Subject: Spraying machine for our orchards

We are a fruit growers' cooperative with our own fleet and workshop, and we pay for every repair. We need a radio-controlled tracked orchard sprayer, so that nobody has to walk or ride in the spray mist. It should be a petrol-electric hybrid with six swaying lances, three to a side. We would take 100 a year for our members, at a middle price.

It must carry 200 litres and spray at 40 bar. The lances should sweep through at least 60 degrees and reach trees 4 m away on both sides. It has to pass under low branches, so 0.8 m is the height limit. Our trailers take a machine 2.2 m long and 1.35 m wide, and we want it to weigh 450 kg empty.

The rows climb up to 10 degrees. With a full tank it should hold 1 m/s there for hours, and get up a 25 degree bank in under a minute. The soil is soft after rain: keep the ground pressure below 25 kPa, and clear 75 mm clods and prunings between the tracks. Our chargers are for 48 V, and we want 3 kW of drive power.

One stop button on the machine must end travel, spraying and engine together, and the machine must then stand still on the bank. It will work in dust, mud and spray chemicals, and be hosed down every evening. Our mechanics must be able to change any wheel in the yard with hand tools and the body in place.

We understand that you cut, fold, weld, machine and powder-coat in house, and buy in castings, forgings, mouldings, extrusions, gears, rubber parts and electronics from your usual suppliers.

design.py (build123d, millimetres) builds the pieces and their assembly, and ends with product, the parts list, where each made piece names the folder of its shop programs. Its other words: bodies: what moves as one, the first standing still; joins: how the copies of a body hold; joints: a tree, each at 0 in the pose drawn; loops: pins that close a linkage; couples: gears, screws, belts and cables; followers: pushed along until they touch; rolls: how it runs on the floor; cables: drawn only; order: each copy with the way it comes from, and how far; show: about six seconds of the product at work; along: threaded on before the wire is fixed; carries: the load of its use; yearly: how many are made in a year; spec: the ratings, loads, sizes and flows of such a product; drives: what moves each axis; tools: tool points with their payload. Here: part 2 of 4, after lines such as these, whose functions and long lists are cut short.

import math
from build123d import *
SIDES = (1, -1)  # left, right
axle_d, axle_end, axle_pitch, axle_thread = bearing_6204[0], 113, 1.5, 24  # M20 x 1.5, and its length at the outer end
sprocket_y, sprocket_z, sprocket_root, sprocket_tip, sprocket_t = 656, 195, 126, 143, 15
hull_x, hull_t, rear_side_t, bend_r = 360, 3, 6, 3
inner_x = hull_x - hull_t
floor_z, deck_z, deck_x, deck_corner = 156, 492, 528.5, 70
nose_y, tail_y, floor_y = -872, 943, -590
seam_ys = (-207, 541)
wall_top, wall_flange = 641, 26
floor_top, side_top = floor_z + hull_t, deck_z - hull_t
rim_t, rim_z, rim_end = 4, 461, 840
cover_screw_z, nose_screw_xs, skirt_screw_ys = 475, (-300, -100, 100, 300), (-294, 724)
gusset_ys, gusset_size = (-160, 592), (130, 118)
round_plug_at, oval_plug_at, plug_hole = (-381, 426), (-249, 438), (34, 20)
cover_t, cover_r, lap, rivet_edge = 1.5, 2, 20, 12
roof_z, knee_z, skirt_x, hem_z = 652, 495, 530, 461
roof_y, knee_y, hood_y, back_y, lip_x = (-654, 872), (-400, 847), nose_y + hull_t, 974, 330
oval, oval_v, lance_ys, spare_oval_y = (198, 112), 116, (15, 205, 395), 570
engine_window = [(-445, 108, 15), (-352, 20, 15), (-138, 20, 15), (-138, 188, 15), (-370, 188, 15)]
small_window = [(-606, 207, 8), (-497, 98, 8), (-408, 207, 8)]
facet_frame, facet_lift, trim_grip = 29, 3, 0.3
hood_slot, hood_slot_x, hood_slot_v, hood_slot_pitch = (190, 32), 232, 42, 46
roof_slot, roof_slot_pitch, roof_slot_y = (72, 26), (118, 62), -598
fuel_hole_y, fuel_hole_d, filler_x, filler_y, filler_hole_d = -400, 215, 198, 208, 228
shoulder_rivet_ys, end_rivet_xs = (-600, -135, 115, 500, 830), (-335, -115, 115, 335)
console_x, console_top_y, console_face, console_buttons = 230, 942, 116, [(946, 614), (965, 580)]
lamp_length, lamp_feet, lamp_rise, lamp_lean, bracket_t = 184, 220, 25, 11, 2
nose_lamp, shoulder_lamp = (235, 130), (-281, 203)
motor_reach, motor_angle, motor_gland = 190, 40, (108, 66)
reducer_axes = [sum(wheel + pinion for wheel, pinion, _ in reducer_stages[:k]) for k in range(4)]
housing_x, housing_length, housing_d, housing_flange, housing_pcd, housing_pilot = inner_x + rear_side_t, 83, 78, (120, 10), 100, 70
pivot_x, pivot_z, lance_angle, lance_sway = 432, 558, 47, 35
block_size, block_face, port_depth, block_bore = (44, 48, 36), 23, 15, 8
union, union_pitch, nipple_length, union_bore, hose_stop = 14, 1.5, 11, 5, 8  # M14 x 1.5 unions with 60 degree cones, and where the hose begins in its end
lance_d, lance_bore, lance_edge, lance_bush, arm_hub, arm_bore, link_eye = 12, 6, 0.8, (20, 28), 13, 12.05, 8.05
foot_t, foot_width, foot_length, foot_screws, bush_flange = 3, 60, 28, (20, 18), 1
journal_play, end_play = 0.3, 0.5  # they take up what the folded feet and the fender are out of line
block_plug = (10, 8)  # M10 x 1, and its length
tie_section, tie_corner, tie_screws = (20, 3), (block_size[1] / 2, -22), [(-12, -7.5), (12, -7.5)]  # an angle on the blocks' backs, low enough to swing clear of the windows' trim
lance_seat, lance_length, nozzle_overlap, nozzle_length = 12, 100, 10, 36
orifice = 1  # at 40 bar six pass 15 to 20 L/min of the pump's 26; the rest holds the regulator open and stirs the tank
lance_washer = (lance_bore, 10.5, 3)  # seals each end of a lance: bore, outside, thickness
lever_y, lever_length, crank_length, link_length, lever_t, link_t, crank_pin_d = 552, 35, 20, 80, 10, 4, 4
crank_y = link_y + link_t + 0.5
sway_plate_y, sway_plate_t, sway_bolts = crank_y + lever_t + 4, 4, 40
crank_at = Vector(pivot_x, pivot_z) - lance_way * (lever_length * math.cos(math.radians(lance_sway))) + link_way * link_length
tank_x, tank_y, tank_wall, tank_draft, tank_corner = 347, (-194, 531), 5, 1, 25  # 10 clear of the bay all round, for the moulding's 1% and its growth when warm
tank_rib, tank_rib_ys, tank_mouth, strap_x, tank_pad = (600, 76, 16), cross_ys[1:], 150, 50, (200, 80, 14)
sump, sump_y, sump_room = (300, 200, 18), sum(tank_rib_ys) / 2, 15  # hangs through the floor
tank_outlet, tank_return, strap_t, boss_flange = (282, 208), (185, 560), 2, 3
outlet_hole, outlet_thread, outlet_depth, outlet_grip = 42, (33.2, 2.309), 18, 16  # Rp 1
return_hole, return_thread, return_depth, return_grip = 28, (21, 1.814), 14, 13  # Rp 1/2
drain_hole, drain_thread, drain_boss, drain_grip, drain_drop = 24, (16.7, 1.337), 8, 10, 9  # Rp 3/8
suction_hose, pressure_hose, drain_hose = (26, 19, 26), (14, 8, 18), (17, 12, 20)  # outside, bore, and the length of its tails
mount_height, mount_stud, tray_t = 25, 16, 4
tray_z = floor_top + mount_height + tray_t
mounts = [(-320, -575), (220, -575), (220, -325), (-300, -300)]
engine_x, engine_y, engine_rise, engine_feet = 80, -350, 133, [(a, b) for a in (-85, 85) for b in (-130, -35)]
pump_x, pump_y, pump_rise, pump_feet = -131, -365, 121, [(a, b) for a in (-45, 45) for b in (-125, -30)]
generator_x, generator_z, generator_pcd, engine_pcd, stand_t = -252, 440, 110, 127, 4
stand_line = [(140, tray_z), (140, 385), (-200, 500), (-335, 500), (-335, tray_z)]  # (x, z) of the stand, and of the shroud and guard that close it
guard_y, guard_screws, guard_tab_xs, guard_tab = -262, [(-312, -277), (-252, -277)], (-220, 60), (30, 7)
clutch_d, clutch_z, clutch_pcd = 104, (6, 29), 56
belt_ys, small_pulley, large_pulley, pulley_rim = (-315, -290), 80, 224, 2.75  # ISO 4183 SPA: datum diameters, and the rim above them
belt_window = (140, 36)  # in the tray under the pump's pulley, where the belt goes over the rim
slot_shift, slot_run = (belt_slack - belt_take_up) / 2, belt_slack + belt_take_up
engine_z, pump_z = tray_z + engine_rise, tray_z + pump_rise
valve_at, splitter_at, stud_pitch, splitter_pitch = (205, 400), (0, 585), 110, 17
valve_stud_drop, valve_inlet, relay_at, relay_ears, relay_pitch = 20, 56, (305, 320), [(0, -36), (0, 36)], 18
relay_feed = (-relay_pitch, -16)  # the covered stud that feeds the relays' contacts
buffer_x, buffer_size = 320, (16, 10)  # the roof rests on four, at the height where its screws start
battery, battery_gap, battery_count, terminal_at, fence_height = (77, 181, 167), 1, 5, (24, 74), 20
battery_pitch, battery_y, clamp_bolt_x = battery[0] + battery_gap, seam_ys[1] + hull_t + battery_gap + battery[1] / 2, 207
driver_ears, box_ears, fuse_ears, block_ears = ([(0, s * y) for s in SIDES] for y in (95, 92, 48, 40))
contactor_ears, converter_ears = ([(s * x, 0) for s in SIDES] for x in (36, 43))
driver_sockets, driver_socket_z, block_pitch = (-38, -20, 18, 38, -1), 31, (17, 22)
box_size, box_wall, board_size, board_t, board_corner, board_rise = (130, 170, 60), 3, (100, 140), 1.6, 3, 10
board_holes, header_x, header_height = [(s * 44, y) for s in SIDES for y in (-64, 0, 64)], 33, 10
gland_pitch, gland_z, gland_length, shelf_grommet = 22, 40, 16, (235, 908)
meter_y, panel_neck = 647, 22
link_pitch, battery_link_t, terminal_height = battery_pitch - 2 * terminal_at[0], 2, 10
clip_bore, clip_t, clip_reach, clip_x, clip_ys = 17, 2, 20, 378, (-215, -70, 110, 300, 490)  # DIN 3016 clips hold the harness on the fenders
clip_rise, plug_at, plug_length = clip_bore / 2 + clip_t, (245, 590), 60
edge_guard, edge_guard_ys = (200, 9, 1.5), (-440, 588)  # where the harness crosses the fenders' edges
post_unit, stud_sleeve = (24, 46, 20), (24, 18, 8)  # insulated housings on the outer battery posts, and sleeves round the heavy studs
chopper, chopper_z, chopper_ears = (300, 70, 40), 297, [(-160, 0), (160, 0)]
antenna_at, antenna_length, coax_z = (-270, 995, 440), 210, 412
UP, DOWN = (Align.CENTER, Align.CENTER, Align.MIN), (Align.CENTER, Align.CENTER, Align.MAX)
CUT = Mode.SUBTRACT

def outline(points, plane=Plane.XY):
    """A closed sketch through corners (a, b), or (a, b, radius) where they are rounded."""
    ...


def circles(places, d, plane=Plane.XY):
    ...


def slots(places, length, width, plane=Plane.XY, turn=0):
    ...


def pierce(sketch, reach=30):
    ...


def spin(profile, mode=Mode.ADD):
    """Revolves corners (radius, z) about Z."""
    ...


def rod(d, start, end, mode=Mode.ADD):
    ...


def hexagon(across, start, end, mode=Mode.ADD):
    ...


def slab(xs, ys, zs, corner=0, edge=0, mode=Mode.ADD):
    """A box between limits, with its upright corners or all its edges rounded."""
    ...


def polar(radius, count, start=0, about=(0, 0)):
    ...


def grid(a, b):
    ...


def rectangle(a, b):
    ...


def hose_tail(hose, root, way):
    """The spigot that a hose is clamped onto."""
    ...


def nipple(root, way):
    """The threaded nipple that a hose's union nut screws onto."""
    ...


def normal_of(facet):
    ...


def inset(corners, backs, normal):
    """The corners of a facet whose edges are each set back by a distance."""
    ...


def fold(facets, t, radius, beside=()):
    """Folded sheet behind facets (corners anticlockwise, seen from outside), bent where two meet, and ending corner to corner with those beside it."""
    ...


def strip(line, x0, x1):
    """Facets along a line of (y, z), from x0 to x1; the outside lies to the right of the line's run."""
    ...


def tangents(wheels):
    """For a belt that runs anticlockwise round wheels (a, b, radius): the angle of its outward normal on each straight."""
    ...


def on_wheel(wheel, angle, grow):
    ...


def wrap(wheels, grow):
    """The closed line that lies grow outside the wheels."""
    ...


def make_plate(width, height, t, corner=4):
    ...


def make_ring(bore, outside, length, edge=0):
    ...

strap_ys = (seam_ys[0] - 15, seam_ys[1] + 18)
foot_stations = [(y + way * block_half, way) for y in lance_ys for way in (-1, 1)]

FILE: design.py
foot_screw_places = [(pivot_x + s * foot_screws[0], y + way * foot_screws[1]) for y, way in foot_stations for s in SIDES]
clip_screw_places = [(clip_x + clip_reach, y) for y in clip_ys]


def make_fender():
    with BuildPart() as fender:
        extrude(outline([(inner_x, nose_y), (deck_x, nose_y, deck_corner), (deck_x, rim_end), (housing_x + 25, tail_y), (inner_x, tail_y)]), amount=hull_t / 2, both=True)
        pierce(circles(foot_screw_places + clip_screw_places, 6.6))
    return fender.part


def make_fender_rim():
    half, r = (side_top - rim_z) / 2, deck_corner
    line = [(hull_x, nose_y), (deck_x, nose_y), (deck_x, rim_end)]
    with BuildPart() as rim:
        fold([[(*a, -half), (*b, -half), (*b, half), (*a, half)] for a, b in zip(line, line[1:])], rim_t, r - rim_t)
        pierce(circles([(y, 0) for y in skirt_screw_ys], 9, Plane.YZ.offset(deck_x)), 6)
    return rim.part


def make_gusset():
    width, height = gusset_size
    with BuildPart() as gusset:
        extrude(outline([(0, 0), (0, -height), (8, -height), (width, -8), (width, 0)]), amount=hull_t / 2, both=True)
    return gusset.part


drain_pad = (92, 42, 8)


def make_drain_pad():
    with BuildPart() as pad:
        add(make_plate(*drain_pad, 8))
        Hole(6)  # M12 drain plug
    return pad.part


def make_tie_eye():
    with BuildPart() as eye:
        extrude(outline([(-21, 0), (21, 0), (21, 26, 10), (-21, 26, 10)]), amount=rim_t)
        pierce(circles([(0, 11)], 12))
    return eye.part


def make_battery_fence():
    """A strip round three sides of the batteries; the bulkhead closes the fourth."""
    x, front, back = battery_count * battery_pitch / 2 + battery_gap / 2 + hull_t, seam_ys[1] + hull_t, battery_y + battery[1] / 2 + battery_gap + hull_t
    line = [(x, front), (x, back), (-x, back), (-x, front)]
    with BuildPart() as fence:
        fold([[(*a, 0), (*b, 0), (*b, fence_height), (*a, fence_height)] for a, b in zip(line, line[1:])], hull_t, bend_r)
    return fence.part


def make_sway_plate():
    """Welded inside the rear side, clear of the harness on the fender."""
    x, z = crank_at.X, crank_at.Y
    with BuildPart() as plate:
        extrude(outline([(inner_x, deck_z - 40), (inner_x, deck_z + 30), (x + 30, z - 40), (x + 30, z + 28, 8), (x - 30, z + 28, 8), (x - 30, deck_z - 10)]), amount=sway_plate_t / 2, both=True)
        pierce(circles([(x, z)], 20))
        pierce(circles([(x + a, z + b) for a, b in grid(sway_bolts, sway_bolts)], 5.5))
    return plate.part


# ================================================================ Cover
def across(facet):
    """The same facet on the other side."""
    return [(-x, y, z) for x, y, z in facet[::-1]]


apex, crown = (hull_x, roof_y[0], roof_z), (hull_x, roof_y[1], roof_z)
knee_front, knee_rear = (skirt_x, knee_y[0], knee_z), (skirt_x, knee_y[1], knee_z)
hood_corner, back_corner = (hull_x, hood_y, knee_z), (hull_x, back_y, knee_z)
shoulder_facet = [apex, knee_front, knee_rear, crown]
cheek_facet = [apex, hood_corner, knee_front]
quarter_facet = [crown, knee_rear, back_corner]
raised_cheek = [tuple(p) for p in inset([Vector(p) for p in cheek_facet], [0, facet_lift, 0], normal_of(cheek_facet))]
hood_facet = strip([(roof_y[0], roof_z), (hood_y, knee_z)], -hull_x, hull_x)[0]
back_facet = strip([(back_y, knee_z), (roof_y[1], roof_z)], -hull_x, hull_x)[0]
hood_plane = Plane((0, hood_y, knee_z), x_dir=(1, 0, 0), z_dir=normal_of(hood_facet))
back_plane = Plane((0, back_y, knee_z), x_dir=(-1, 0, 0), z_dir=normal_of(back_facet))
shoulder_plane = Plane((skirt_x, 0, knee_z), x_dir=(0, 1, 0), z_dir=normal_of(shoulder_facet))
hood_slope, back_slope, shoulder_slope = math.dist(apex, hood_corner), math.dist(crown, back_corner), math.hypot(skirt_x - hull_x, roof_z - knee_z)
oval_places = [(y, oval_v) for y in (*lance_ys, spare_oval_y)]
nose_lamp_holes = [(s * (nose_lamp[0] + w * lamp_feet / 2), nose_lamp[1]) for s in SIDES for w in SIDES]
shoulder_lamp_holes = [(shoulder_lamp[0] + w * lamp_feet / 2, shoulder_lamp[1]) for w in SIDES]
shoulder_rivets = [(y, shoulder_slope - rivet_edge) for y in shoulder_rivet_ys]
hood_rivets, back_rivets = ([(x, slope - rivet_edge) for x in end_rivet_xs] for slope in (hood_slope, back_slope))


def skirt(a, b, start=0, end=0, hem=hem_z):
    """The upright facet under the edge a-b, cut short at its ends."""
    way = (Vector(b) - Vector(a)).normalized()
    p, q = Vector(a) + way * start, Vector(b) - way * end
    return [(p.X, p.Y, hem), (q.X, q.Y, hem), tuple(q), tuple(p)]


def make_roof():
    """A flat top whose four laps are bent down under hood, shoulders and back panel."""
    def under(plane):
        return cover_t / math.sqrt(1 - plane.z_dir.Z**2)

    x, front, rear = hull_x - under(shoulder_plane), roof_y[0] + under(hood_plane), roof_y[1] - under(back_plane)
    top = [(-x, front, roof_z), (x, front, roof_z), (x, rear, roof_z), (-x, rear, roof_z)]

    def flange(a, b, plane, start=12):
        way = (Vector(b) - Vector(a)).normalized()
        p, q = Vector(a) + way * start, Vector(b) - way * 12
        return [tuple(v) for v in (p - plane.y_dir * lap, q - plane.y_dir * lap, q, p)]

    side = flange(top[1], top[2], shoulder_plane, 34)
    level = Plane.XY.offset(roof_z)
    vents = [((k - 2.5) * roof_slot_pitch[0], roof_slot_y + row * roof_slot_pitch[1]) for row in range(4) for k in (range(6) if row < 1 else (0, 1, 4, 5))]
    with BuildPart() as roof:
        fold([top, flange(top[0], top[1], hood_plane), side, flange(top[2], top[3], back_plane), across(side)], cover_t, cover_r)
        pierce(slots(vents, *roof_slot, level), 3)
        pierce(circles([(0, fuel_hole_y)], fuel_hole_d, level), 3)
        pierce(circles([(s * filler_x, filler_y) for s in SIDES], filler_hole_d, level), 3)
        for holes in (circles(hood_rivets, 4.2, hood_plane), circles(back_rivets, 4.2, back_plane), circles(shoulder_rivets, 4.2, shoulder_plane), circles(shoulder_rivets, 4.2, shoulder_plane).mirror(Plane.YZ)):
            pierce(holes, 4)
    return roof.part


def make_left_shoulder():
    cheek = [Vector(p) for p in cheek_facet]
    cheek_plane = Plane(apex, z_dir=normal_of(cheek_facet))
    window = [(*tuple(cheek_plane.to_local_coords(p))[:2], 9) for p in inset(cheek, [facet_frame] * 3, cheek_plane.z_dir)]
    with BuildPart() as shoulder:
        fold([shoulder_facet, raised_cheek, quarter_facet, skirt(knee_front, knee_rear, 6, 3), skirt(knee_rear, back_corner, 3, 3)], cover_t, cover_r, beside=[hood_facet, back_facet])
        pierce(slots(oval_places, *oval, shoulder_plane, 90), 3)
        pierce(outline(engine_window, shoulder_plane), 3)
        pierce(outline(small_window, shoulder_plane), 3)
        pierce(outline(window, cheek_plane), 3)
        pierce(circles(shoulder_rivets, 4.2, shoulder_plane), 3)
        pierce(circles(shoulder_lamp_holes, 6.6, shoulder_plane), 3)
        pierce(slots([(y, cover_screw_z) for y in skirt_screw_ys], 13, 9, Plane.YZ.offset(skirt_x)), 3)
    return shoulder.part


def make_right_shoulder():
    with BuildPart() as shoulder:
        add(make_left_shoulder().mirror(Plane.YZ))
    return shoulder.part


def make_hood():
    vents = [(s * hood_slot_x, hood_slot_v + k * hood_slot_pitch) for s in (-1, 0, 1) for k in (range(5) if s else (0, 4))]
    with BuildPart() as hood:
        fold([hood_facet, skirt((-lip_x, hood_y, knee_z), (lip_x, hood_y, knee_z))], cover_t, cover_r, beside=[cheek_facet, across(cheek_facet)])
        pierce(slots(vents, *hood_slot, hood_plane), 3)
        pierce(outline([(-52, 98, 21), (52, 98, 21), (0, 182, 21)], hood_plane), 3)
        pierce(circles([(s * 33, 183) for s in SIDES], 6.6, hood_plane), 3)
        pierce(circles(nose_lamp_holes, 6.6, hood_plane), 3)
        pierce(circles(hood_rivets, 4.2, hood_plane), 3)
        pierce(circles([(x, cover_screw_z) for x in nose_screw_xs], 8.7, Plane.XZ.offset(-hood_y)), 3)
    return hood.part


def make_back_panel():
    with BuildPart() as panel:
        fold([back_facet, skirt(back_corner, (-hull_x, back_y, knee_z), 2, 2)], cover_t, cover_r, beside=[quarter_facet, across(quarter_facet)])
        pierce(outline([(a, 95 + b, 15) for a, b in ((-205, -40), (205, -40), (205, 40), (-205, 40))], back_plane), 3)
        pierce(circles(back_rivets, 4.2, back_plane), 3)
    return panel.part


console_peak = Vector(0, console_top_y, roof_z)
console_chin = console_peak - back_plane.y_dir * console_face
console_root = console_chin - back_plane.z_dir * (console_chin - back_plane.origin).dot(back_plane.z_dir)
console_line = [(p.Y, p.Z) for p in (console_root, console_chin, console_peak)] + [(roof_y[1], roof_z)]


def make_console():
    with BuildPart() as console:
        fold(strip([*console_line[:3], (roof_y[1] + 1.2, roof_z)], cover_t - console_x, console_x - cover_t), cover_t, cover_r)
    return console.part


def make_console_end(buttons=()):
    with BuildPart() as end:
        extrude(outline([console_line[0], *[(*p, cover_r + cover_t) for p in console_line[1:3]], console_line[3]]), amount=cover_t)
        if buttons:
            pierce(circles(buttons, panel_neck + 0.4))
    return end.part


def make_left_console_end():
    return make_console_end(console_buttons)


def make_right_console_end():
    return make_console_end()


def make_edge_trim(opening):
    """Rubber U-section pushed onto the edge of an opening; the sheet lies just under Z = 0."""
    with BuildPart() as trim:
        with BuildSketch(Plane.XY.offset(1.5)):
            add(opening)
            offset(amount=4.5)
        extrude(amount=-3 - cover_t)
        with BuildSketch(Plane.XY.offset(1.5)):
            add(opening)
            offset(amount=-2)
        extrude(amount=-3 - cover_t, mode=CUT)
        with BuildSketch():
            add(opening)
            offset(amount=6)
            add(opening, mode=CUT)
        extrude(amount=-cover_t, mode=CUT)
    return trim.part


def make_trim_strip(length):
    """The same section, straight along X; the sheet lies on the side of +Y, where the lips close on it."""
    with BuildPart() as trim:
        slab((0, length), (-2, 5.5), (-1.5 - cover_t, 1.5))
        fillet(trim.edges().filter_by(Axis.X).group_by(Axis.Y)[0], 1.8)
        slab((0, length), (0, 3), (-cover_t, 0), mode=CUT)
        slab((0, length), (0, 6), (trim_grip - cover_t, -trim_grip), mode=CUT)
    return trim.part


def make_skirt_trim():
    with BuildPart() as trim:
        extrude(outline([(-3, -cover_t), (0, -cover_t), (0, 0), (5, 0), (5, 1.5), (-3, 1.5, 1.4)], Plane.YZ), amount=deck_z - hem_z)
    return trim.part


def make_lamp_bracket(hand=1):
    """The foot runs along +Y from the upright, whose eye leans along X."""
    half, reach, eye = 9, (lamp_feet - lamp_length) / 2, (hand * lamp_lean, lamp_rise)
    with BuildPart() as bracket:
        fold(strip([(0, 10), (0, 0), (reach + 9, 0)], -half, half), bracket_t, bracket_t)
        with BuildSketch(Plane.XZ):
            Polygon((-half, 10), (half, 10), *sorted([(eye[0] + 9, eye[1]), (eye[0] - 9, eye[1])], reverse=True), align=None)
            with Locations(eye):
                Circle(11)
        extrude(amount=-bracket_t)
        pierce(circles([eye], 6.6, Plane.XZ), 3)
        pierce(circles([(0, reach)], 6.6), 3)
    return bracket.part


def make_left_lamp_bracket():
    return make_lamp_bracket(1)


def make_right_lamp_bracket():
    return make_lamp_bracket(-1)


def make_lamp():
    """LED bar along Z, shining along +X: a finned extrusion between two end caps, with a bezel round the lens."""
    half = lamp_length / 2
    section = [(-20, -19, 16), (22, -19, 3), (22, 19, 3), (-20, 19, 16)]
    with BuildPart() as lamp:
        extrude(outline(section), amount=half, both=True)
        for y in (-9, -3, 3, 9):
            slab((-21, -13), (y - 1.5, y + 1.5), (8 - half, half - 8), mode=CUT)
        for x in (-4, 4, 12):
            for s in SIDES:
                slab((x - 1.5, x + 1.5), (s * 17, s * 20), (8 - half, half - 8), mode=CUT)
        slab((12, 21), (-13, 13), (11 - half, half - 11), mode=CUT)
        slab((12, 23), (-12, 12), (12 - half, half - 12), mode=CUT)
        extrude(circles([(s * 15.5, z) for s in SIDES for z in (-84, -42, 0, 42, 84)], 4.5, Plane.YZ.offset(22)), amount=1.5)
        for s in SIDES:
            rod(6, (0, 0, s * half), (0, 0, s * (half - 12)), CUT)
    return lamp.part


def make_lamp_reflector():
    half = lamp_length / 2 - 11
    with BuildPart() as reflector:
        slab((12, 21), (-13, 13), (-half, half))
        with Locations(*[Plane((21, 0, (k - 2.5) * 26), z_dir=(-1, 0, 0)) for k in range(6)]):
            Cone(11, 4, 7, align=UP, mode=CUT)
    return reflector.part


# ================================================================ Lances
def make_lance_block():
    """The liquid passes along X, between two trunnions; the lance stands along Z on a washer, the drain plug in front and the tie bar behind."""
    length, width, height = block_size
    with BuildPart() as block:
        slab((-length / 2, length / 2), (-width / 2, width / 2), (block_face - height, block_face))
        rod(block_bore, (-length, 0, 0), (length, 0, 0), CUT)
        for s in SIDES:
            rod(union - union_pitch, (s * length / 2, 0, 0), (s * (length / 2 - port_depth), 0, 0), CUT)
            rod(union, (s * length / 2, 0, 0), (s * (length / 2 - port_thread), 0, 0), CUT)
        rod(lance_bore, (0, 0, block_face), (0, 0, 0), CUT)
        rod(11, (0, 0, block_face), (0, 0, washer_floor), CUT)
        rod(lance_d, (0, 0, block_face), (0, 0, block_face - lance_seat - 1), CUT)  # M12 x 1
        for d, depth in ((block_plug[0], plug_depths[0]), (block_plug[0] - 1, plug_depths[1]), (union_bore, width / 2)):
            rod(d, (0, -width / 2, 0), (0, depth - width / 2, 0), CUT)
        for d, depth in zip((5, 4.2), tie_thread):
            extrude(circles(tie_screws, d, Plane.XZ.offset(-width / 2)), amount=depth, mode=CUT)
    return block.part


washer_floor, port_thread = block_face - lance_seat - lance_washer[2], nipple_length + 1.5
tie_thread, plug_depths = (11, 14), (10, 13)  # tapped and drilled
trunnion_hex, trunnion_across, trunnion_relief, trunnion_journal = (6, 14), 22, 2.5, (lance_bush[0] - journal_play) / 2
trunnion_end, trunnion_bore, trunnion_cone = trunnion_hex[1] + nipple_length, 6, 10


def nipple_profile(root, way):
    """Corners of an M14 x 1.5 thread, from its tip to the relief at its root."""
    r, under = union / 2, union / 2 - 1.1
    return [(r - 1, root + way * nipple_length), (r, root + way * (nipple_length - 1)), (r, root + way * trunnion_relief), (under, root + way * trunnion_relief), (under, root)]


def make_trunnion():
    """A double nipple: one end is sealed into the block, its journal turns in the bush, and a hose's union screws onto the other."""
    with BuildPart() as trunnion:
        hexagon(trunnion_across, (0, 0, trunnion_hex[0]), (0, 0, trunnion_hex[1]))
        spin([(0, -nipple_length), *nipple_profile(0, -1), (trunnion_journal - 0.5, 0), (trunnion_journal, 0.5), (trunnion_journal, trunnion_hex[0]), *nipple_profile(trunnion_hex[1], 1)[::-1], (0, trunnion_end)])
        Hole(trunnion_bore / 2)
        spin([(0, trunnion_end), (trunnion_cone / 2, trunnion_end), (0, trunnion_end - trunnion_cone / 2 * math.tan(math.radians(60)))], CUT)
    return trunnion.part


def make_block_plug():
    d, length = block_plug
    with BuildPart() as plug:
        spin([(0, -length), (d / 2, -length), (d / 2, 0), (7, 0), (7, 8), (5, 10), (5, 18, 2), (0, 18)])
    return plug.part


def tie_places(hand):
    """The ends of a tie bar along X, and its holes."""
    return sorted(hand * x for x in (-block_size[0] / 2, lever_y - lance_ys[0])), [(hand * (y - lance_ys[0]) + x, z - tie_corner[1]) for y in lance_ys for x, z in tie_screws]


def make_tie_bar(hand):
    """It keys the three blocks to one another and to the lever, but bends enough to follow their feet."""
    (leg, t), ((start, end), holes) = tie_section, tie_places(hand)
    with BuildPart() as bar:
        extrude(outline([(0, 0), (leg, 0), (leg, t), (t, t), (t, leg), (0, leg)], Plane.YZ.offset(start)), amount=end - start)
        pierce(circles(holes, 5.5, Plane.XZ), t)
    return bar.part


def make_left_tie_bar():
    return make_tie_bar(1)


def make_right_tie_bar():
    return make_tie_bar(-1)


lance_threads = (lance_seat + 8, nozzle_overlap + 2)


def make_lance():
    return make_ring(lance_bore, lance_d, lance_length, lance_edge)


def make_nozzle():
    with BuildPart() as nozzle:
        spin([(0, 0), (7, 0), (8, 1), (8, 22), (6.5, 24), (6.5, nozzle_length - 3), (4, nozzle_length), (0, nozzle_length)])
        hexagon(16, (0, 0, 12), (0, 0, 20))
        spin([(0, 0), (6, 0), (6, nozzle_overlap + lance_washer[2]), (3, nozzle_overlap + lance_washer[2]), (3, nozzle_length - 5), (orifice / 2, nozzle_length - 2), (orifice / 2, nozzle_length), (0, nozzle_length)], CUT)
    return nozzle.part


def make_lance_foot():
    """The upright stands on Y = 0 and the foot runs along +Y."""
    half, rise, root, eye = foot_width / 2, pivot_z - deck_z, 14, 17
    with BuildPart() as foot:
        fold(strip([(0, root), (0, 0), (foot_length, 0)], -half, half), foot_t, bend_r)
        with BuildSketch(Plane.XZ):
            Polygon((-half, root), (half, root), (eye, rise), (-eye, rise), align=None)
            with Locations((0, rise)):
                Circle(eye)
        extrude(amount=-foot_t)
        pierce(circles([(0, rise)], lance_bush[0] + 2, Plane.XZ), 4)
        pierce(circles([(s * foot_screws[0], foot_screws[1]) for s in SIDES], 6.6), 4)
    return foot.part


def make_bush(bore, flange):
    with BuildPart() as bush:
        spin([(bore / 2 + 0.03, 0), (flange / 2, 0), (flange / 2, bush_flange), (bore / 2 + 1, bush_flange), (bore / 2 + 1, bush_flange + foot_t), (bore / 2 + 0.03, bush_flange + foot_t)])
    return bush.part


def make_sway_lever():
    """Welded on the end of the tie bar, and drawn about the blocks' axis; an M6 thread takes the link's pin."""
    (y, z), leg = tie_corner, tie_section[0]
    with BuildPart() as lever:
        extrude(Face(wrap([(0, -lever_length, 8), (y + leg - 4, z + 2, 5), (y + 2, z + leg - 3, 5)], 0)), amount=lever_t / 2, both=True)
        pierce(circles([(0, -lever_length)], 6))
    return lever.part


def make_sway_crank(pinned=True):
    """Pinned across the motor's shaft; an M6 thread takes the link's pin."""
    with BuildPart() as crank:
        extrude(Face(wrap([(0, 0, arm_hub), (crank_length, 0, 8)], 0)), amount=lever_t / 2, both=True)
        Hole(arm_bore / 2)
        pierce(circles([(crank_length, 0)], 6))
        if pinned:
            pierce(circles([(0, 0)], crank_pin_d, Plane.XZ))
    return crank.part


def make_sway_link():
    with BuildPart() as link:
        extrude(slots([(link_length / 2, 0)], link_length + 18, 18), amount=link_t / 2, both=True)
        pierce(circles([(0, 0), (link_length, 0)], link_eye))
    return link.part


def make_shoulder_screw():
    with BuildPart() as screw:
        spin([(0, -9), (3, -9), (3, 0), (4, 0), (4, link_t + 1), (6.5, link_t + 1), (6.5, link_t + 6.5), (0, link_t + 6.5)])
        hexagon(4, (0, 0, link_t + 3.5), (0, 0, link_t + 6.5), CUT)
    return screw.part


def make_sway_motor():
    """Worm gearmotor; its shaft leaves along -Z."""
    with BuildPart() as motor:
        slab((-30, 30), (-38, 28), (0, 42), corner=12)
        rod(42, (-28, -22, 21), (-120, -22, 21))
        rod(12.1, (0, 0, 0), (0, 0, 30), CUT)
        extrude(circles(grid(sway_bolts, sway_bolts), 5), amount=10, mode=CUT)
    return motor.part


def make_sway_shaft():
    tip = crank_y - sway_plate_y - sway_plate_t
    with BuildPart() as shaft:
        rod(12, (0, 0, 30), (0, 0, tip))
        pierce(circles([(0, tip + lever_t / 2)], crank_pin_d, Plane.XZ))
    return shaft.part


def union_nut():
    hexagon(17, (0, 0, -8), (0, 0, 4))
    rod(union, (0, 0, -8), (0, 0, 0), CUT)


def make_pipe_cap():
    with BuildPart() as cap:
        union_nut()
    return cap.part


def make_hose_end():
    outside, bore, length = pressure_hose
    with BuildPart() as end:
        union_nut()
        spin([(0, 4), (5.5, 4), (5.5, 5), (9, 6), (9, hose_stop + length), (outside / 2, hose_stop + length), (outside / 2, hose_stop), (bore / 2, hose_stop), (bore / 2, hose_stop + length), (0, hose_stop + length)])
        Hole(union_bore / 2)
    return end.part


swivel_end, coupling_hex = 30, 10


def make_hose_coupling():
    with BuildPart() as piece:
        hexagon(17, (0, 0, -coupling_hex / 2), (0, 0, coupling_hex / 2))
        for s in SIDES:
            rod(union, (0, 0, 0), (0, 0, s * (coupling_hex / 2 + nipple_length)))
        Hole(union_bore / 2)
    return piece.part


def make_swivel():
    with BuildPart() as swivel:
        union_nut()
        rod(20, (0, 0, 4), (0, 0, 26))
        spin([(0, 0), (3, 0), (3, 6), (7, 6), (7, 20), (5.05, 20), (5.05, 26), (0, 26)], CUT)
    return swivel.part


def make_swivel_stem():
    with BuildPart() as stem:
        spin([(2.5, 6.1), (6.95, 6.1), (6.95, 19.9), (5, 19.9), (5, 26.5), (2.5, 26.5)])
        hexagon(17, (0, 0, 26.5), (0, 0, swivel_end))
        nipple((0, 0, swivel_end), (0, 0, 1))
    return stem.part


def make_flush_cock():
    with BuildPart() as cock:
        hexagon(16, (0, 0, 0), (0, 0, 20))
        rod(11, (0, 0, 20), (0, 0, 28))
        slab((-3, 3), (7, 12), (2, 18))
        hose_tail(pressure_hose, (0, 0, 0), (0, 0, -1))
    return cock.part


def make_hose(hose, corners, weight=None, jet=0):
    """Laid along straight runs, with bends of three diameters; weight gives the diameter, length and bore of a brass end, which with jet is shut and has four side holes."""
    with BuildPart() as piece:
        with BuildLine() as way:
            FilletPolyline(*corners, radius=3 * hose[0])
        with BuildSketch(Plane(corners[0], z_dir=Vector(corners[1]) - Vector(corners[0]))):
            Circle(hose[0] / 2)
            Circle(hose[1] / 2, mode=CUT)
        sweep(path=way.wire())
        if weight:
            end, onward = Vector(corners[-1]), (Vector(corners[-1]) - Vector(corners[-2])).normalized()
            rod(weight[0], end - onward * 10, end + onward * weight[1])
            rod(weight[2], end - onward * 11, end + onward * (weight[1] - 2 * jet), CUT)
            if jet:
                holes = Plane(end + onward * (weight[1] - 4 * jet), z_dir=onward)
                for place in polar(weight[0], 4):
                    rod(jet, holes.origin, holes.from_local_coords(place), CUT)
    return piece.part


# ================================================================ Tank
tank_mid = (floor_top + wall_top) / 2


def tank_body(wall=0):
    """The tank's outside, or with a wall its inside: drafted both ways from the parting, with stiffening ribs sunk into top and bottom, which also clear the hull's pads, and a sump."""
    half = (wall_top - floor_top) / 2 - wall
    with BuildPart() as body:
        with BuildSketch(Plane.XY.offset(tank_mid)):
            with Locations((0, sum(tank_y) / 2)):
                RectangleRounded(2 * (tank_x - wall), tank_y[1] - tank_y[0] - 2 * wall, tank_corner + 10 - wall)
        extrude(amount=half, both=True, taper=tank_draft)
        fillet(body.edges().group_by(Axis.Z)[0] + body.edges().group_by(Axis.Z)[-1], 14 - wall)
        length, width, depth = tank_rib
        grow = 2 * wall * math.tan(math.radians(45 / 2))
        for s in SIDES:
            extrude(slots([(0, s * y) for y in tank_rib_ys], length + grow, width + grow, Plane((0, 0, tank_mid + s * half), x_dir=(1, 0, 0), z_dir=(0, 0, s))), amount=-depth, taper=45, mode=CUT)
        for level, radius in ((half - depth, 6 + wall), (half, 12 - wall)):
            fillet([e for e in body.edges() if abs(abs(e.center().Z - tank_mid) - level) < 0.01 and abs(e.center().X) < length / 2 + 9 and min(abs(e.center().Y - y) for y in tank_rib_ys) < width / 2 + 9], radius)
        extrude(outline([(x, sump_y + y, 50 - grow / 2) for x, y in rectangle(sump[0] - grow, sump[1] - grow)], Plane((0, 0, tank_mid - half), x_dir=(1, 0, 0), z_dir=(0, 0, 1))), amount=-sump[2], taper=45)
        for level, radius in ((half + sump[2], 12 - wall), (half, 6 + wall)):
            fillet([e for e in body.edges() if abs(tank_mid - e.center().Z - level) < 0.01 and abs(e.center().X) < sump[0] / 2 + 1 and abs(e.center().Y - sump_y) < sump[1] / 2 + 1], radius)
    return body.part


sump_z = floor_top - sump[2]
outlet_y, return_y = (tank_y[0] + abs(tank_mid - z) * math.tan(math.radians(tank_draft)) for _, z in (tank_outlet, tank_return))


def make_tank():
    top = Plane.XY.offset(wall_top)
    with BuildPart() as tank:
        add(tank_body())
        add(tank_body(tank_wall), mode=CUT)
        pierce(circles([(s * filler_x, filler_y) for s in SIDES], tank_mouth, top), 10)
        pierce(circles([tank_outlet], outlet_hole, Plane.XZ.offset(-outlet_y)), 12)
        pierce(circles([tank_return], return_hole, Plane.XZ.offset(-return_y)), 12)
        pierce(circles([(0, sump_y)], drain_hole, Plane.XY.offset(sump_z)), 8)
    return tank.part


def make_tank_strap():
    with BuildPart() as strap:
        extrude(slots([(0, sum(strap_ys) / 2)], strap_ys[1] - strap_ys[0] + 24, 28, turn=90), amount=strap_t)
        pierce(circles([(0, y) for y in strap_ys], 5.5))
    return strap.part


def make_filler_ring():
    with BuildPart() as ring:
        spin([(71.5, -4), (74.5, -4), (74.5, 0), (112, 0), (112, 5), (94, 5), (94, 19), (86, 19), (86, 48), (75, 48), (75, 8), (71.5, 3)])
    return ring.part


def make_filler_basket():
    with BuildPart() as basket:
        spin([(0, -90), (62, -90), (73.5, 48), (82, 48), (82, 50), (72, 50), (60.5, -88.5), (0, -88.5)])
        pierce(circles([(0, 0), *polar(22, 6), *polar(44, 12)], 14, Plane.XY.offset(-90)), 3)
    return basket.part


def make_filler_cap():
    """Ribbed screw lid with a breather knob; Z = 0 is the foot of its ring."""
    with BuildPart() as cap:
        spin([(86, 20), (93, 20), (92, 50, 8), (78, 62, 8), (52, 64), (52, 76, 3), (1.5, 76), (1.5, 72), (48, 72), (48, 58), (78, 56), (78, 50), (86, 50)])
        with PolarLocations(92, 16):
            with Locations((0, 0, 33)):
                Box(8, 9, 26)
    return cap.part


outlet_end, return_end = 172, 14


def make_tank_boss(hole, thread, depth, flange, height=boss_flange):
    """Spin-welded; those in the front wall lie inside the tank, so that it still passes between the bulkheads."""
    with BuildPart() as boss:
        spin([(thread[0] / 2, height), (flange / 2, height), (flange / 2, 0), (hole / 2 - 0.2, 0), (hole / 2 - 0.2, -depth), (thread[0] / 2, -depth)])
    return boss.part


outlet_nose, return_nose = boss_flange - outlet_grip, boss_flange - return_grip


def make_outlet_valve():
    """Ball valve and line strainer in one row along Z; the pick-up hose on its nose is fed in through the boss."""
    r = outlet_thread[0] / 2
    with BuildPart() as valve:
        spin([(0, outlet_nose), (r, outlet_nose), (r, boss_flange), (20, boss_flange), (20, 30), (23, 30), (23, 72), (17, 72), (17, 88), (33, 88, 5), (33, 160, 5), (17, 160), (17, outlet_end), (0, outlet_end)])
        hose_tail(suction_hose, (0, 0, outlet_end), (0, 0, 1))
        hose_tail(suction_hose, (0, 0, outlet_nose), (0, 0, -1))
        slab((-7, 7), (20, 36), (44, 58))
        slab((-8, 8), (36, 41), (42, 125))
        Hole(8)
    return valve.part


def make_return_tail():
    with BuildPart() as tail:
        rod(return_thread[0], (0, 0, return_nose), (0, 0, boss_flange))
        hexagon(24, (0, 0, boss_flange), (0, 0, return_end))
        nipple((0, 0, return_end), (0, 0, 1))
        hose_tail(pressure_hose, (0, 0, return_nose), (0, 0, -1))
        Hole(3)
    return tail.part


def make_drain_elbow():
    """Z = 0 is the face of its boss, and its tail points along Y."""
    with BuildPart() as elbow:
        rod(drain_thread[0], (0, 0, drain_grip), (0, 0, 0))
        slab((-11, 11), (-11, 11), (-2 * drain_drop, 0), corner=5)
        hose_tail(drain_hose, (0, 11, -drain_drop), (0, 1, 0))
        rod(11, (0, 0, drain_grip), (0, 0, -drain_drop - 5), CUT)
    return elbow.part


cock_neck = 12


def make_drain_cock():
    with BuildPart() as cock:
        rod(panel_neck, (0, 0, -cock_neck), (0, 0, 0))
        hexagon(27, (0, 0, 0), (0, 0, 36))
        rod(18, (0, 0, 36), (0, 0, 50))
        slab((12, 24), (-5, 5), (13, 23))
        slab((24, 28), (-7, 7), (10, 62))
        hose_tail(drain_hose, (0, 0, -cock_neck), (0, 0, -1))
        Hole(drain_hose[1] / 2 - 1.5)
    return cock.part


valve_ports = [((46, 0, 24), (1, 0, 0)), ((-46, 0, 24), (-1, 0, 0)), ((0, -valve_inlet, 24), (0, -1, 0))]


def make_section_valves():
    """Two solenoid valves on one body; its plate lies on Z = 0, with the inlet and its pressure switch at the bottom and an outlet on each side."""
    with BuildPart() as valves:
        slab((-66, 66), (-valve_stud_drop - 11, 14), (0, 4), corner=6)
        slab((-42, 42), (-20, 20), (4, 44), edge=3)
        for s in SIDES:
            rod(34, (s * 21, 20, 24), (s * 21, 66, 24))
            hexagon(20, (s * 42, 0, 24), (s * 46, 0, 24))
        hexagon(20, (0, -20, 24), (0, -valve_inlet, 24))
        rod(20, (0, 12 - valve_inlet, 24), (0, 12 - valve_inlet, 62))
        for port in valve_ports:
            nipple(*port)
        pierce(circles([(s * stud_pitch / 2, -valve_stud_drop) for s in SIDES], 6.6), 5)
    return valves.part


# ================================================================ Power pack
def make_lamp_splitter():
    """Five keyed sockets on one bar, where the cover's lamps plug in."""
    with BuildPart() as splitter:
        slab((-66, 66), (-10, 10), (0, 4), corner=6)
        slab((-45, 45), (-14, 14), (0, 18), corner=4)
        extrude(circles([(k * splitter_pitch, 0) for k in range(-2, 3)], 12), amount=24)
        pierce(circles([(s * stud_pitch / 2, 0) for s in SIDES], 6.6), 5)
    return splitter.part

def make_power_tray():
    with BuildPart() as tray:
        extrude(outline([(-345, -600, 15), (245, -600, 15), (245, -300, 15), (150, -300, 15), (150, -250, 10), (-345, -250, 10)]), amount=-tray_t)
        pierce(outline([(engine_x + a, engine_y - 82 + b, 20) for a, b in ((-55, -125), (55, -125), (55, 55), (-55, 55))]))
        pierce(outline([(-280 + a, -462 + b, 20) for a, b in rectangle(80, 160)]))
        pierce(circles(mounts + [(engine_x + a, engine_y + b) for a, b in engine_feet], 9))
        pierce(slots([(pump_x + slot_shift + a, pump_y + b) for a, b in pump_feet], slot_run + 9, 9))
        pierce(outline([(pump_x + slot_shift + a, belt_ys[0] + 10 + b, 8) for a, b in rectangle(*belt_window)]))
        pierce(slots([(x, guard_y + cover_t / 2) for x in guard_tab_xs], guard_tab[0] + 4, 4))
    return tray.part


engine_holes, generator_holes = polar(engine_pcd / 2, 4, 45), polar(generator_pcd / 2, 4, 45)


def make_generator_stand():
    """Drawn in (x, z). Welded to tray and shroud and bolted to the engine's face, it carries the generator in slots."""
    with BuildPart() as stand:
        extrude(outline([stand_line[0], *[(*p, cover_r + cover_t) for p in stand_line[1:-1]], stand_line[-1]]), amount=stand_t)
        pierce(circles([(engine_x, engine_z)], 42))
        pierce(circles([(engine_x + a, engine_z + b) for a, b in engine_holes], 9))
        pierce(slots([(generator_x + slot_shift, generator_z)], slot_run + 50.4, 50.4))
        pierce(slots([(generator_x + slot_shift + a, generator_z + b) for a, b in generator_holes], slot_run + 9, 9))
        pierce(slots([(pump_x + slot_shift, pump_z)], slot_run + clutch_d + 6, clutch_d + 6))
    return stand.part


shroud_ys = (engine_y + stand_t, guard_y - cover_r)
shroud_facets = [[(a[0], shroud_ys[0], a[1]), (a[0], shroud_ys[1], a[1]), (b[0], shroud_ys[1], b[1]), (b[0], shroud_ys[0], b[1])] for a, b in zip(stand_line, stand_line[1:])]
# Centre, datum diameter, bore, key, the hub's ends, grooves, the hub's diameter, and the set screw's place and the facet of the shroud that it looks at
pulleys = {"Engine": (Vector(engine_x, engine_y, engine_z), small_pulley, 25, 8, (-342, -280), belt_ys, 50, -335, 0),
           "Pump": (Vector(pump_x, pump_y, pump_z), large_pulley, 20, 6, (-353, -293), belt_ys[:1], 44, -299, 3),
           "Generator": (Vector(generator_x, engine_y, generator_z), small_pulley, 20, 6, (-318, -280), belt_ys[1:], 44, -312, 2)}


def make_belt_shroud():
    """It closes the belts' room all round; a key reaches each pulley's set screw through a hole."""
    with BuildPart() as shroud:
        fold(shroud_facets, cover_t, cover_r)
        for centre, *_, screw_y, facet in pulleys.values():
            extrude(circles([(0, 0)], 8, Plane((centre.X, screw_y, centre.Z), z_dir=normal_of(shroud_facets[facet]))), amount=250, mode=CUT)
        pierce(circles(guard_screws, 8.7, Plane.XY.offset(stand_line[2][1])), 3)
    return shroud.part


def make_belt_guard():
    """The shroud's back: two tabs stand in the tray and two screws hold its lip, so that it lifts straight out."""
    y, top, (width, depth) = guard_y + cover_t, stand_line[2][1] + cover_t, guard_tab
    tabs = [(x + a * width / 2, tray_z - b * depth) for x in guard_tab_xs for a, b in ((-1, 0), (-1, 1), (1, 1), (1, 0))]
    back = [(x, y, z) for x, z in [*stand_line[:2], *[(x, top) for x, _ in stand_line[2:4]], stand_line[4], *tabs][::-1]]
    with BuildPart() as guard:
        fold([back, *strip([(y, top), (y - 28, top)], stand_line[3][0] + 6, stand_line[2][0] - 6)], cover_t, cover_r)
        pierce(circles(guard_screws, 6.6, Plane.XY.offset(top)), 3)
    return guard.part


def make_rubber_mount():
    with BuildPart() as mount:
        rod(40, (0, 0, 0), (0, 0, mount_height))
        rod(8, (0, 0, -mount_stud), (0, 0, mount_height + mount_stud))
    return mount.part


def shaft_room(d, mouth, way, proud=0):
    mouth, way = Vector(mouth), Vector(way)
    rod(d + 0.1, mouth - way * proud, mouth + way * 60, CUT)
    rod(d + 10.1, mouth + way * 19.9, mouth + way * 40.1, CUT)


def make_engine():
    """Single-cylinder engine; the origin is where the crankshaft leaves the case, along +Y."""
    lean = Vector(1, 0, 0).rotate(Axis.Y, -22)
    with BuildPart() as engine:
        slab((-100, 100), (-150, -15), (-engine_rise, 16 - engine_rise), corner=12)
        slab((-92, 92), (-150, 0), (10 - engine_rise, 100), edge=25)
        rod(264, (0, -150, 8), (0, -232, 8))
        fillet(engine.edges().filter_by(GeomType.CIRCLE).sort_by(Axis.Y)[0], 22)
        rod(170, (0, -232, 0), (0, -272, 0))
        with Locations(Plane.XZ.offset(272)):
            with PolarLocations(56, 20):
                Box(44, 7, 16, mode=CUT)
        with Locations(Plane((0, -80, 10), x_dir=(0, 1, 0), z_dir=lean)):
            Box(84, 84, 215, align=UP)
            with Locations(*[(0, 0, z) for z in range(104, 196, 13)]):
                Box(124, 120, 5)
            with Locations((0, 0, 215)):
                Box(92, 88, 22, align=UP)
        slab((120, 240), (-62, 30), (96, 160), edge=14)
        slab((10, 140), (-280, -137), (198, 296), edge=18)  # muffler
        extrude(circles([(-246 + 15 * j, 226 + 20 * k) for j in range(6) for k in range(3)], 8, Plane.YZ.offset(140)), amount=-5, mode=CUT)
        extrude(slots([(40 + 14 * k, 247) for k in range(6)], 56, 7, Plane.XZ.offset(280), 90), amount=-5, mode=CUT)
        rod(30, (165, -112, 85), (110, -175, 220))
        rod(62, (105, -150, -75), (105, -40, -75))  # starter
        slab((-95, 60), (-125, -20), (90, fuel_tank[2][0]))
        shaft_room(25, (0, 0, 0), (0, -1, 0))
        extrude(circles(engine_holes, 8, Plane.XZ), amount=16, mode=CUT)
        extrude(circles(engine_feet, 8, Plane.XY.offset(-engine_rise)), amount=15, mode=CUT)
    return engine.part


fuel_tank = ((-220, 70), (-130, 70), (160, 298))


def make_fuel_tank():
    xs, ys, zs = fuel_tank
    with BuildPart() as tank:
        slab(xs, ys, zs, edge=36)
        slab((xs[0] - 5, xs[1] + 5), (ys[0] - 5, ys[1] + 5), (zs[0] + 56, zs[0] + 60), corner=41)
        for x, way in zip(xs, SIDES):
            panel = outline([(sum(ys) / 2 + y, zs[0] + 82 + z, 10) for y, z in rectangle(116, 32)], Plane.YZ.offset(x))
            extrude(panel, amount=3 * way, taper=45, mode=CUT)
        rod(66, (-engine_x, fuel_hole_y - engine_y, zs[1]), (-engine_x, fuel_hole_y - engine_y, zs[1] + 22))
    return tank.part


def make_keyed_shaft(d, inside, outside, key):
    """A unit's shaft along Z, with its key on the free end."""
    with BuildPart() as shaft:
        rod(d, (0, 0, -inside), (0, 0, outside))
        rod(d + 10, (0, 0, -40), (0, 0, -20))
        slab((0, d / 2 + 2.5), (-key / 2, key / 2), (outside - 42, outside - 4))
    return shaft.part


def make_pump():
    """Crankcase, plunger guide and tapped feet of a three-plunger pump; the origin is where its shaft leaves, along +Y."""
    with BuildPart() as pump:
        slab((-68, 62), (-135, -5), (-72, 68), edge=22)
        slab((-125, -60), (-120, -20), (-42, 36), edge=8)
        rod(74, (0, -5, 0), (0, 6, 0))
        rod(74, (0, -135, 0), (0, -146, 0))
        for _, y in pump_feet[:2]:
            slab((-58, 58), (y - 12, y + 12), (-pump_rise, -50))
        extrude(circles(pump_feet, 8, Plane.XY.offset(-pump_rise)), amount=16, mode=CUT)
        extrude(circles(clutch_holes, 5, Plane.XZ.offset(-clutch_z[0])), amount=11, mode=CUT)
        shaft_room(20, (0, 0, 0), (0, -1, 0), 6)
        extrude(circles(head_screws, 8, Plane.YZ.offset(-125)), amount=16, mode=CUT)
    return pump.part


clutch_holes = polar(clutch_pcd / 2, 4, 45)
head_screws = [(y, z) for y in (-88, -52) for z in (-30, 20)]
pump_suction, pump_delivery, pump_return = (-165, -180, -25), (-140, -230, 12), (-140, -215, 35)


def make_pump_head():
    """Brass head with valve plugs, air chamber, regulator and gauge."""
    with BuildPart() as head:
        slab((-185, -125), (-170, -18), (-45, 32), edge=6)
        for y in (-105, -70, -35):
            hexagon(26, (-185, y, -6), (-196, y, -6))
        spin_at = (-165, -148)
        rod(22, (*spin_at, 32), (*spin_at, 55))
        rod(46, (*spin_at, 55), (*spin_at, 135))
        rod(30, (-140, -170, 12), pump_delivery)
        rod(18, (-140, -215, 12), pump_return)
        rod(12, (-135, -150, 32), (-125, -175, 75))
        rod(54, (-122, -172, 92), (-122, -196, 92))
        rod(26, (-165, -170, -25), pump_suction)
        hose_tail(suction_hose, pump_suction, (0, -1, 0))
        nipple(pump_delivery, (0, -1, 0))
        nipple(pump_return, (0, 0, 1))
        extrude(circles(head_screws, 8.5, Plane.YZ.offset(-125)), amount=-60, mode=CUT)
    return head.part


def make_clutch_coil():
    """The standing field of the pump's clutch, screwed to the pump's nose."""
    low, high = clutch_z
    with BuildPart() as coil:
        spin([(14, low), (clutch_d / 2, low), (clutch_d / 2, high), (35, high), (35, low + 3), (14, low + 3)])
        pierce(circles(clutch_holes, 5.5))
    return coil.part


def make_generator():
    with BuildPart() as generator:
        spin([(0, stand_t - 1), (25, stand_t - 1), (25, 0), (65, 0), (65, -125, 10), (0, -125)])
        with PolarLocations(65, 20, start_angle=9):
            with Locations((0, 0, -68)):
                Box(10, 8, 84, mode=CUT)
        extrude(circles(generator_holes, 8), amount=-16, mode=CUT)
        shaft_room(20, (0, 0, 0), (0, 0, -1), stand_t)
    return generator.part


def belt_section(r, z, proud=0):
    """The flanks of an SPA groove, or of the belt in it."""
    return [(r + proud, z - 6.35 - proud / 3), (r + proud, z + 6.35 + proud / 3), (r - 10, z + 3), (r - 10, z - 3)]


def make_pulley(d, bore, key, zs, grooves, hub, screw_z):
    rim = d / 2 + pulley_rim
    with BuildPart() as pulley:
        rod(hub, (0, 0, zs[0]), (0, 0, zs[1]))
        rod(2 * rim, (0, 0, grooves[0] - 10), (0, 0, grooves[-1] + 10))
        for z in grooves:
            spin(belt_section(rim, z, 1), CUT)
            spin([(rim - 14, z - 1.7), (rim - 10, z - 3), (rim - 10, z + 3), (rim - 14, z + 1.7)], CUT)
        if d > 150:
            pierce(circles(polar(d / 3, 5), d / 6), 99)
            rod(clutch_d, (0, 0, clutch_z[1] + 0.5), (0, 0, grooves[0]))
        rod(bore, (0, 0, zs[0]), (0, 0, zs[1]), CUT)
        slab((0, bore / 2 + 2.8), (-key / 2, key / 2), zs, mode=CUT)
        rod(6, (0, 0, screw_z), (0, hub / 2, screw_z), CUT)
    return pulley.part


def make_belt(wheels):
    """Drawn in (x, z), round wheels (x, z, outside radius)."""
    angle = tangents(wheels)[-1]
    start = on_wheel(wheels[-1], angle, 0)
    out = Vector(math.cos(angle), math.sin(angle))
    with BuildPart() as belt:
        sweep(outline(belt_section(0, 0), Plane(start, x_dir=out, z_dir=out.cross(Vector(0, 0, 1)))), wrap(wheels, 0))
    return belt.part


# ================================================================ Electrics
def make_battery():
    width, length, height = battery
    with BuildPart() as case:
        slab((-width / 2, width / 2), (-length / 2, length / 2), (0, height), corner=4)
        for s in SIDES:
            slab((s * terminal_at[0] - 6, s * terminal_at[0] + 6), (terminal_at[1] - 6, terminal_at[1] + 6), (height, height + terminal_height))
        extrude(circles(terminals, 5, Plane.XY.offset(height + terminal_height)), amount=-9, mode=CUT)
    return case.part


terminals = [(s * terminal_at[0], terminal_at[1]) for s in SIDES]


def make_battery_link():
    """28 mm2 of copper between two batteries."""
    with BuildPart() as link:
        extrude(slots([(0, 0)], link_pitch + 14, 14), amount=battery_link_t)
        pierce(slots([(s * link_pitch / 2, 0) for s in SIDES], 7, 5.5))
    return link.part


def make_link_cover():
    """A rubber boot over a link, its screws and both posts."""
    length = link_pitch + 14
    with BuildPart() as boot:
        slab((-length / 2 - 3, length / 2 + 3), (-10, 10), (1 - terminal_height, 11), corner=4)
        slab((-length / 2 - 0.5, length / 2 + 0.5), (-6.8, 6.8), (1 - terminal_height, 8.5), mode=CUT)
    return boot.part


def make_post_unit():
    """An insulated housing on a battery's post, whose top is Z = 0; its screw lies at the bottom of a well, and the cables leave behind."""
    width, reach, height = post_unit
    with BuildPart() as housing:
        slab((-width / 2, width / 2), (-width / 2, reach), (2 - terminal_height, height), corner=2)
        slab((-6.2, 6.2), (-6.2, 6.2), (-terminal_height, 0), mode=CUT)
        rod(12, (0, 0, battery_link_t), (0, 0, height), CUT)
        Hole(2.75)
    return housing.part


def make_edge_guard():
    length, leg, t = edge_guard
    with BuildPart() as guard:
        extrude(outline([(0, 0), (leg, 0), (leg, t), (-t, t, t), (-t, -leg), (0, -leg)], Plane.XZ), amount=length / 2, both=True)
    return guard.part


def make_cable_clip():
    """Rubber-lined, round a bundle that runs along Y."""
    with BuildPart() as clip:
        rod(2 * clip_rise, (0, -7.5, clip_rise), (0, 7.5, clip_rise))
        slab((0, clip_reach + 8), (-7.5, 7.5), (0, clip_t))
        rod(clip_bore, (0, -8, clip_rise), (0, 8, clip_rise), CUT)
        pierce(circles([(clip_reach, 0)], 6.6), clip_t + 1)
    return clip.part


def make_cover_plug():
    with BuildPart() as plug:
        Cylinder(clip_bore / 2, plug_length)
    return plug.part


def make_battery_clamp():
    """A channel across the batteries, drawn down by two bolts."""
    with BuildPart() as clamp:
        fold(strip([(-18, 16), (-18, 0), (18, 0), (18, 16)], -clamp_bolt_x - 10, clamp_bolt_x + 10), strap_t, strap_t)
        pierce(circles([(s * clamp_bolt_x, 0) for s in SIDES], 9), 3)
    return clamp.part


def eared(width, length, height, ears, corner=4, hole=5.5):
    """A unit's case with two ears for its studs."""
    slab((-width / 2, width / 2), (-length / 2, length / 2), (0, height), corner=corner)
    for x, y in ears:
        slab((min(x - 7, 0), max(x + 7, 0)) if x else (-12, 12), (min(y - 6, 0), max(y + 6, 0)) if y else (-12, 12), (0, 4))
    pierce(circles(ears, hole), 5)


def make_motor_driver():
    with BuildPart() as driver:
        eared(96, 160, 55, driver_ears)
        extrude(circles([(x, driver_socket_z) for x in driver_sockets], 16, Plane.XZ.offset(-80)), amount=-8)
        for k in range(-3, 4):
            slab((k * 12 - 3.5, k * 12 + 3.5), (-80, 80), (45, 55), mode=CUT)
    return driver.part


def shrouded_studs(places, base, length):
    """M8 studs, each sunk in an insulating sleeve."""
    outside, bore, above = stud_sleeve
    extrude(circles(places, outside, Plane.XY.offset(base)), amount=length + above)
    extrude(circles(places, bore, Plane.XY.offset(base + length)), amount=above, mode=CUT)


def make_contactor():
    with BuildPart() as contactor:
        eared(54, 54, 56, contactor_ears, 20)
        shrouded_studs([(0, -13), (0, 13)], 56, 14)
    return contactor.part


def make_fuse_holder():
    with BuildPart() as holder:
        eared(30, 80, 30, fuse_ears)
        shrouded_studs([(0, -27), (0, 27)], 30, 12)
    return holder.part


def make_relay_block():
    with BuildPart() as block:
        eared(60, 50, 30, relay_ears, hole=6.6)
        extrude(circles([(k * relay_pitch, 0) for k in (-1, 0, 1)], 13), amount=35)
        extrude(circles([relay_feed], 12), amount=35)
    return block.part


def make_brake_chopper():
    length, width, height = chopper
    with BuildPart() as case:
        eared(length, width, height, chopper_ears)
        for k in range(-2, 3):
            slab((-length / 2, length / 2), (k * 13 - 4, k * 13 + 4), (height - 10, height), mode=CUT)
    return case.part


def make_converter():
    with BuildPart() as converter:
        eared(72, 72, 32, converter_ears)
        for k in range(-3, 4):
            slab((k * 9 - 2.5, k * 9 + 2.5), (-36, 36), (24, 32), mode=CUT)
        rod(14, (20, block_pitch[1], 20), (20, block_pitch[1], 36))
    return converter.part


def make_fuse_block():
    """Bars for 48 V, 12 V and minus, with a fused, keyed socket for each branch."""
    with BuildPart() as block:
        eared(54, 64, 26, block_ears)
        extrude(circles([(i * block_pitch[0], j * block_pitch[1]) for i in (-1, 0, 1) for j in (-1, 0, 1)], 13), amount=30)
    return block.part


lid_screws = grid(box_size[0] - 16, box_size[1] - 16)
gland_ys = [(k - 2.5) * gland_pitch for k in range(6)]


def make_control_box():
    """Sealed box with six cable glands in each long wall."""
    width, length, height = box_size
    with BuildPart() as box:
        eared(width, length, height, box_ears, 8)
        slab((box_wall - width / 2, width / 2 - box_wall), (box_wall - length / 2, length / 2 - box_wall), (4, height), corner=5, mode=CUT)
        extrude(circles(lid_screws, 12), amount=height)
        extrude(circles(board_holes, 7), amount=board_rise)
        extrude(circles(lid_screws, 4, Plane.XY.offset(height)), amount=-12, mode=CUT)
        extrude(circles(board_holes, 3, Plane.XY.offset(board_rise)), amount=-8, mode=CUT)
        for s in SIDES:
            wall = Plane.YZ.offset(s * width / 2)
            extrude(circles([(y, gland_z) for y in gland_ys], 16, wall), amount=s * gland_length)
            pierce(circles([(y, gland_z) for y in gland_ys], 7, wall), gland_length + 1)
    return box.part


def make_box_lid():
    with BuildPart() as lid:
        add(make_plate(*box_size[:2], 5, 8))
        pierce(circles(lid_screws, 4.5))
    return lid.part


def make_receiver():
    with BuildPart() as receiver:
        slab((-18, 18), (-24, 24), (0, 16), corner=3)
    return receiver.part


def make_antenna():
    with BuildPart() as antenna:
        spin([(0, -12), (6, -12), (6, 0), (10, 0), (10, 16), (3, 30), (2, antenna_length), (0, antenna_length)])
    return antenna.part


def make_control_board():
    with BuildPart() as board:
        add(make_plate(*board_size, board_t, board_corner))
        pierce(circles(board_holes, 3.2))
    return board.part


def make_panel_unit(head, depth):
    """A switch or socket with a threaded neck; the panel's face is Z = 0 and head lists (diameter, top) from there."""
    with BuildPart() as unit:
        rod(panel_neck, (0, 0, -depth), (0, 0, 0))
        for (d, top), (_, low) in zip(head, [(0, 0), *head]):
            rod(d, (0, 0, low), (0, 0, top))
    return unit.part


def make_meter():
    with BuildPart() as meter:
        extrude(slots([(0, 0)], 50, 24), amount=-22)
        extrude(slots([(0, 0)], 56, 30), amount=3)
        extrude(outline([(-12.5, -rear_side_t), (12.5, -rear_side_t), (12, -12), (-12, -12)], Plane.YZ), amount=5, both=True)
    return meter.part


def make_grommet(hole, bore, t):
    with BuildPart() as grommet:
        spin([(bore / 2, 2), (hole / 2 + 3, 2), (hole / 2 + 3, 0), (hole / 2, 0), (hole / 2, -t), (hole / 2 + 1, -t), (hole / 2, -t - 2), (bore / 2, -t - 2)])
    return grommet.part


def make_oval_plug():
    with BuildPart() as plug:
        for grow, top, height in ((6, 2, 2), (0, 0, hull_t), (2, -hull_t, 2)):
            extrude(slots([(0, 0)], plug_hole[0] + grow, plug_hole[1] + grow, Plane.XY.offset(top)), amount=-height, taper=26 if top < 0 else 0)
    return plug.part


# ================================================================ Standard parts
HEX = {5: (8, 3.5, 4.7), 6: (10, 4, 5.2), 8: (13, 5.3, 6.8), 10: (16, 6.4, 8.4), 12: (18, 7.5, 10.8), 14: (21, 8.8, 12.8)}  # across flats, head, nut


def make_hex_bolt(d, length):
    with BuildPart() as bolt:
        hexagon(HEX[d][0], (0, 0, 0), (0, 0, HEX[d][1]))
        Cylinder(d / 2, length, align=DOWN)
    return bolt.part


def make_flange_bolt(d, length):
    across, flange, rim, height = {5: (8, 11.8, 1, 5.4), 8: (13, 18, 1.2, 8.1), 10: (15, 22.3, 1.5, 9.2)}[d]  # DIN 6921
    with BuildPart() as bolt:
        spin([(0, -length), (d / 2, -length), (d / 2, 0), (flange / 2, 0), (flange / 2, rim), (across * 0.6, 2 * rim), (0, 2 * rim)])
        hexagon(across, (0, 0, 2 * rim), (0, 0, height))
    return bolt.part


def make_screw(d, length, head, height, button=False):
    with BuildPart() as screw:
        spin([(0, -length), (d / 2, -length), (d / 2, 0), (head / 2, 0), *([(head / 2, height / 4), (head * 0.38, height * 0.75), (head * 0.22, height)] if button else [(head / 2, height)]), (0, height)])
        hexagon(d * (0.6 if button else 0.8), (0, 0, height * 0.45), (0, 0, height), CUT)
    return screw.part


def make_countersunk_screw():
    with BuildPart() as screw:
        spin([(0, -20), (4, -20), (4, -4.96), (8.96, 0), (0, 0)])
        hexagon(5, (0, 0, -3.5), (0, 0, 0), CUT)
    return screw.part


def make_stud(d, start, end):
    with BuildPart() as stud:
        rod(d, (0, 0, start), (0, 0, end))
    return stud.part


def make_nut(d, across=None, height=None, collar=0):
    height = height or HEX[d][2]
    with BuildPart() as nut:
        hexagon(across or HEX[d][0], (0, 0, 0), (0, 0, height))
        if collar:
            spin([(0, height), (HEX[d][0] * 0.47, height), (HEX[d][0] * 0.4, height + collar), (0, height + collar)])
        Hole(d / 2)
    return nut.part


def make_lock_nut(d):
    return make_nut(d, collar=0.3 * d)


def make_wheel_nut():
    """DIN 985 M20 x 1.5; its face of 28 bears on the inner ring alone."""
    with BuildPart() as nut:
        hexagon(30, (0, 0, 1.5), (0, 0, 14))
        spin([(0, 0), (14, 0), (15, 1.5), (14.5, 14), (14, 20), (0, 20)])
        Hole(axle_d / 2)
    return nut.part


def make_dome_nut():
    with BuildPart() as nut:
        hexagon(HEX[12][0], (0, 0, 0), (0, 0, 9.6))
        spin([(0, 9.6), (8.55, 9.6), (8.55, 24, 8.5), (0, 24)])
        rod(12, (0, 0, 0), (0, 0, 14.4), CUT)
    return nut.part


def make_dowel(d, length):
    with BuildPart() as dowel:
        Cylinder(d / 2, length, align=UP)
        chamfer(dowel.edges().filter_by(GeomType.CIRCLE), d / 10)
    return dowel.part


def make_clinch_nut():
    with BuildPart() as nut:
        spin([(3, -0.9), (4.35, -0.9), (4.35, 0), (5.5, 0), (5.5, 4), (3, 4)])
    return nut.part


def make_rivet():
    grip = 2 * cover_t
    with BuildPart() as rivet:
        spin([(0, 2.4), (2.2, 1.8), (3.5, 0), (2, 0), (2, -grip), (3.5, -grip), (2.2, -grip - 1.8), (0, -grip - 2.4)])
    return rivet.part


def make_bearing_rings(bore, outside, width, corner=0):
    parting = bore + 0.32 * (outside - bore)
    with BuildPart() as inner:
        add(make_ring(bore, parting, width))
        if corner:
            chamfer([e for e in inner.edges().filter_by(GeomType.CIRCLE) if abs(e.radius - bore / 2) < 0.01], corner)
    return inner.part, make_ring(parting + 0.6, outside, width)


def make_circlip(groove, width, t):
    with BuildPart() as clip:
        add(make_ring(groove - 2 * width, groove, t))
        slab((0, groove), (-4, 4), (0, t), mode=CUT)
    return clip.part


def make_buffer():
    d, height = buffer_size
    with BuildPart() as buffer:
        Cone(d * 0.42, d / 2, height, align=DOWN)
    return buffer.part


# ================================================================ Places
X, Y, Z = Vector(1, 0, 0), Vector(0, 1, 0), Vector(0, 0, 1)


def at(origin, z=Z, x=None):
    if x is None:
        x = Y if abs(Vector(z).normalized().X) > 0.99 else X
    return Plane(origin, x_dir=x, z_dir=z).location


def axle(x, y, z, way, u=0, turn=0):
    """On an axis across the machine, u along it from x, with Z pointing that way."""
    return at((x + way * u, y, z), X * way, Y.rotate(Axis.X, turn))


def on_plane(plane, a, v, rise=0, way=1):
    return at(plane.from_local_coords((a, v, rise)), plane.z_dir * way, plane.x_dir)


def reducer_axis(k):
    return polar(reducer_axes[k], 1, motor_angle, (sprocket_y, sprocket_z))[0]


def side_point(s, point, y):
    return Vector(s * point.X, y, point.Y)
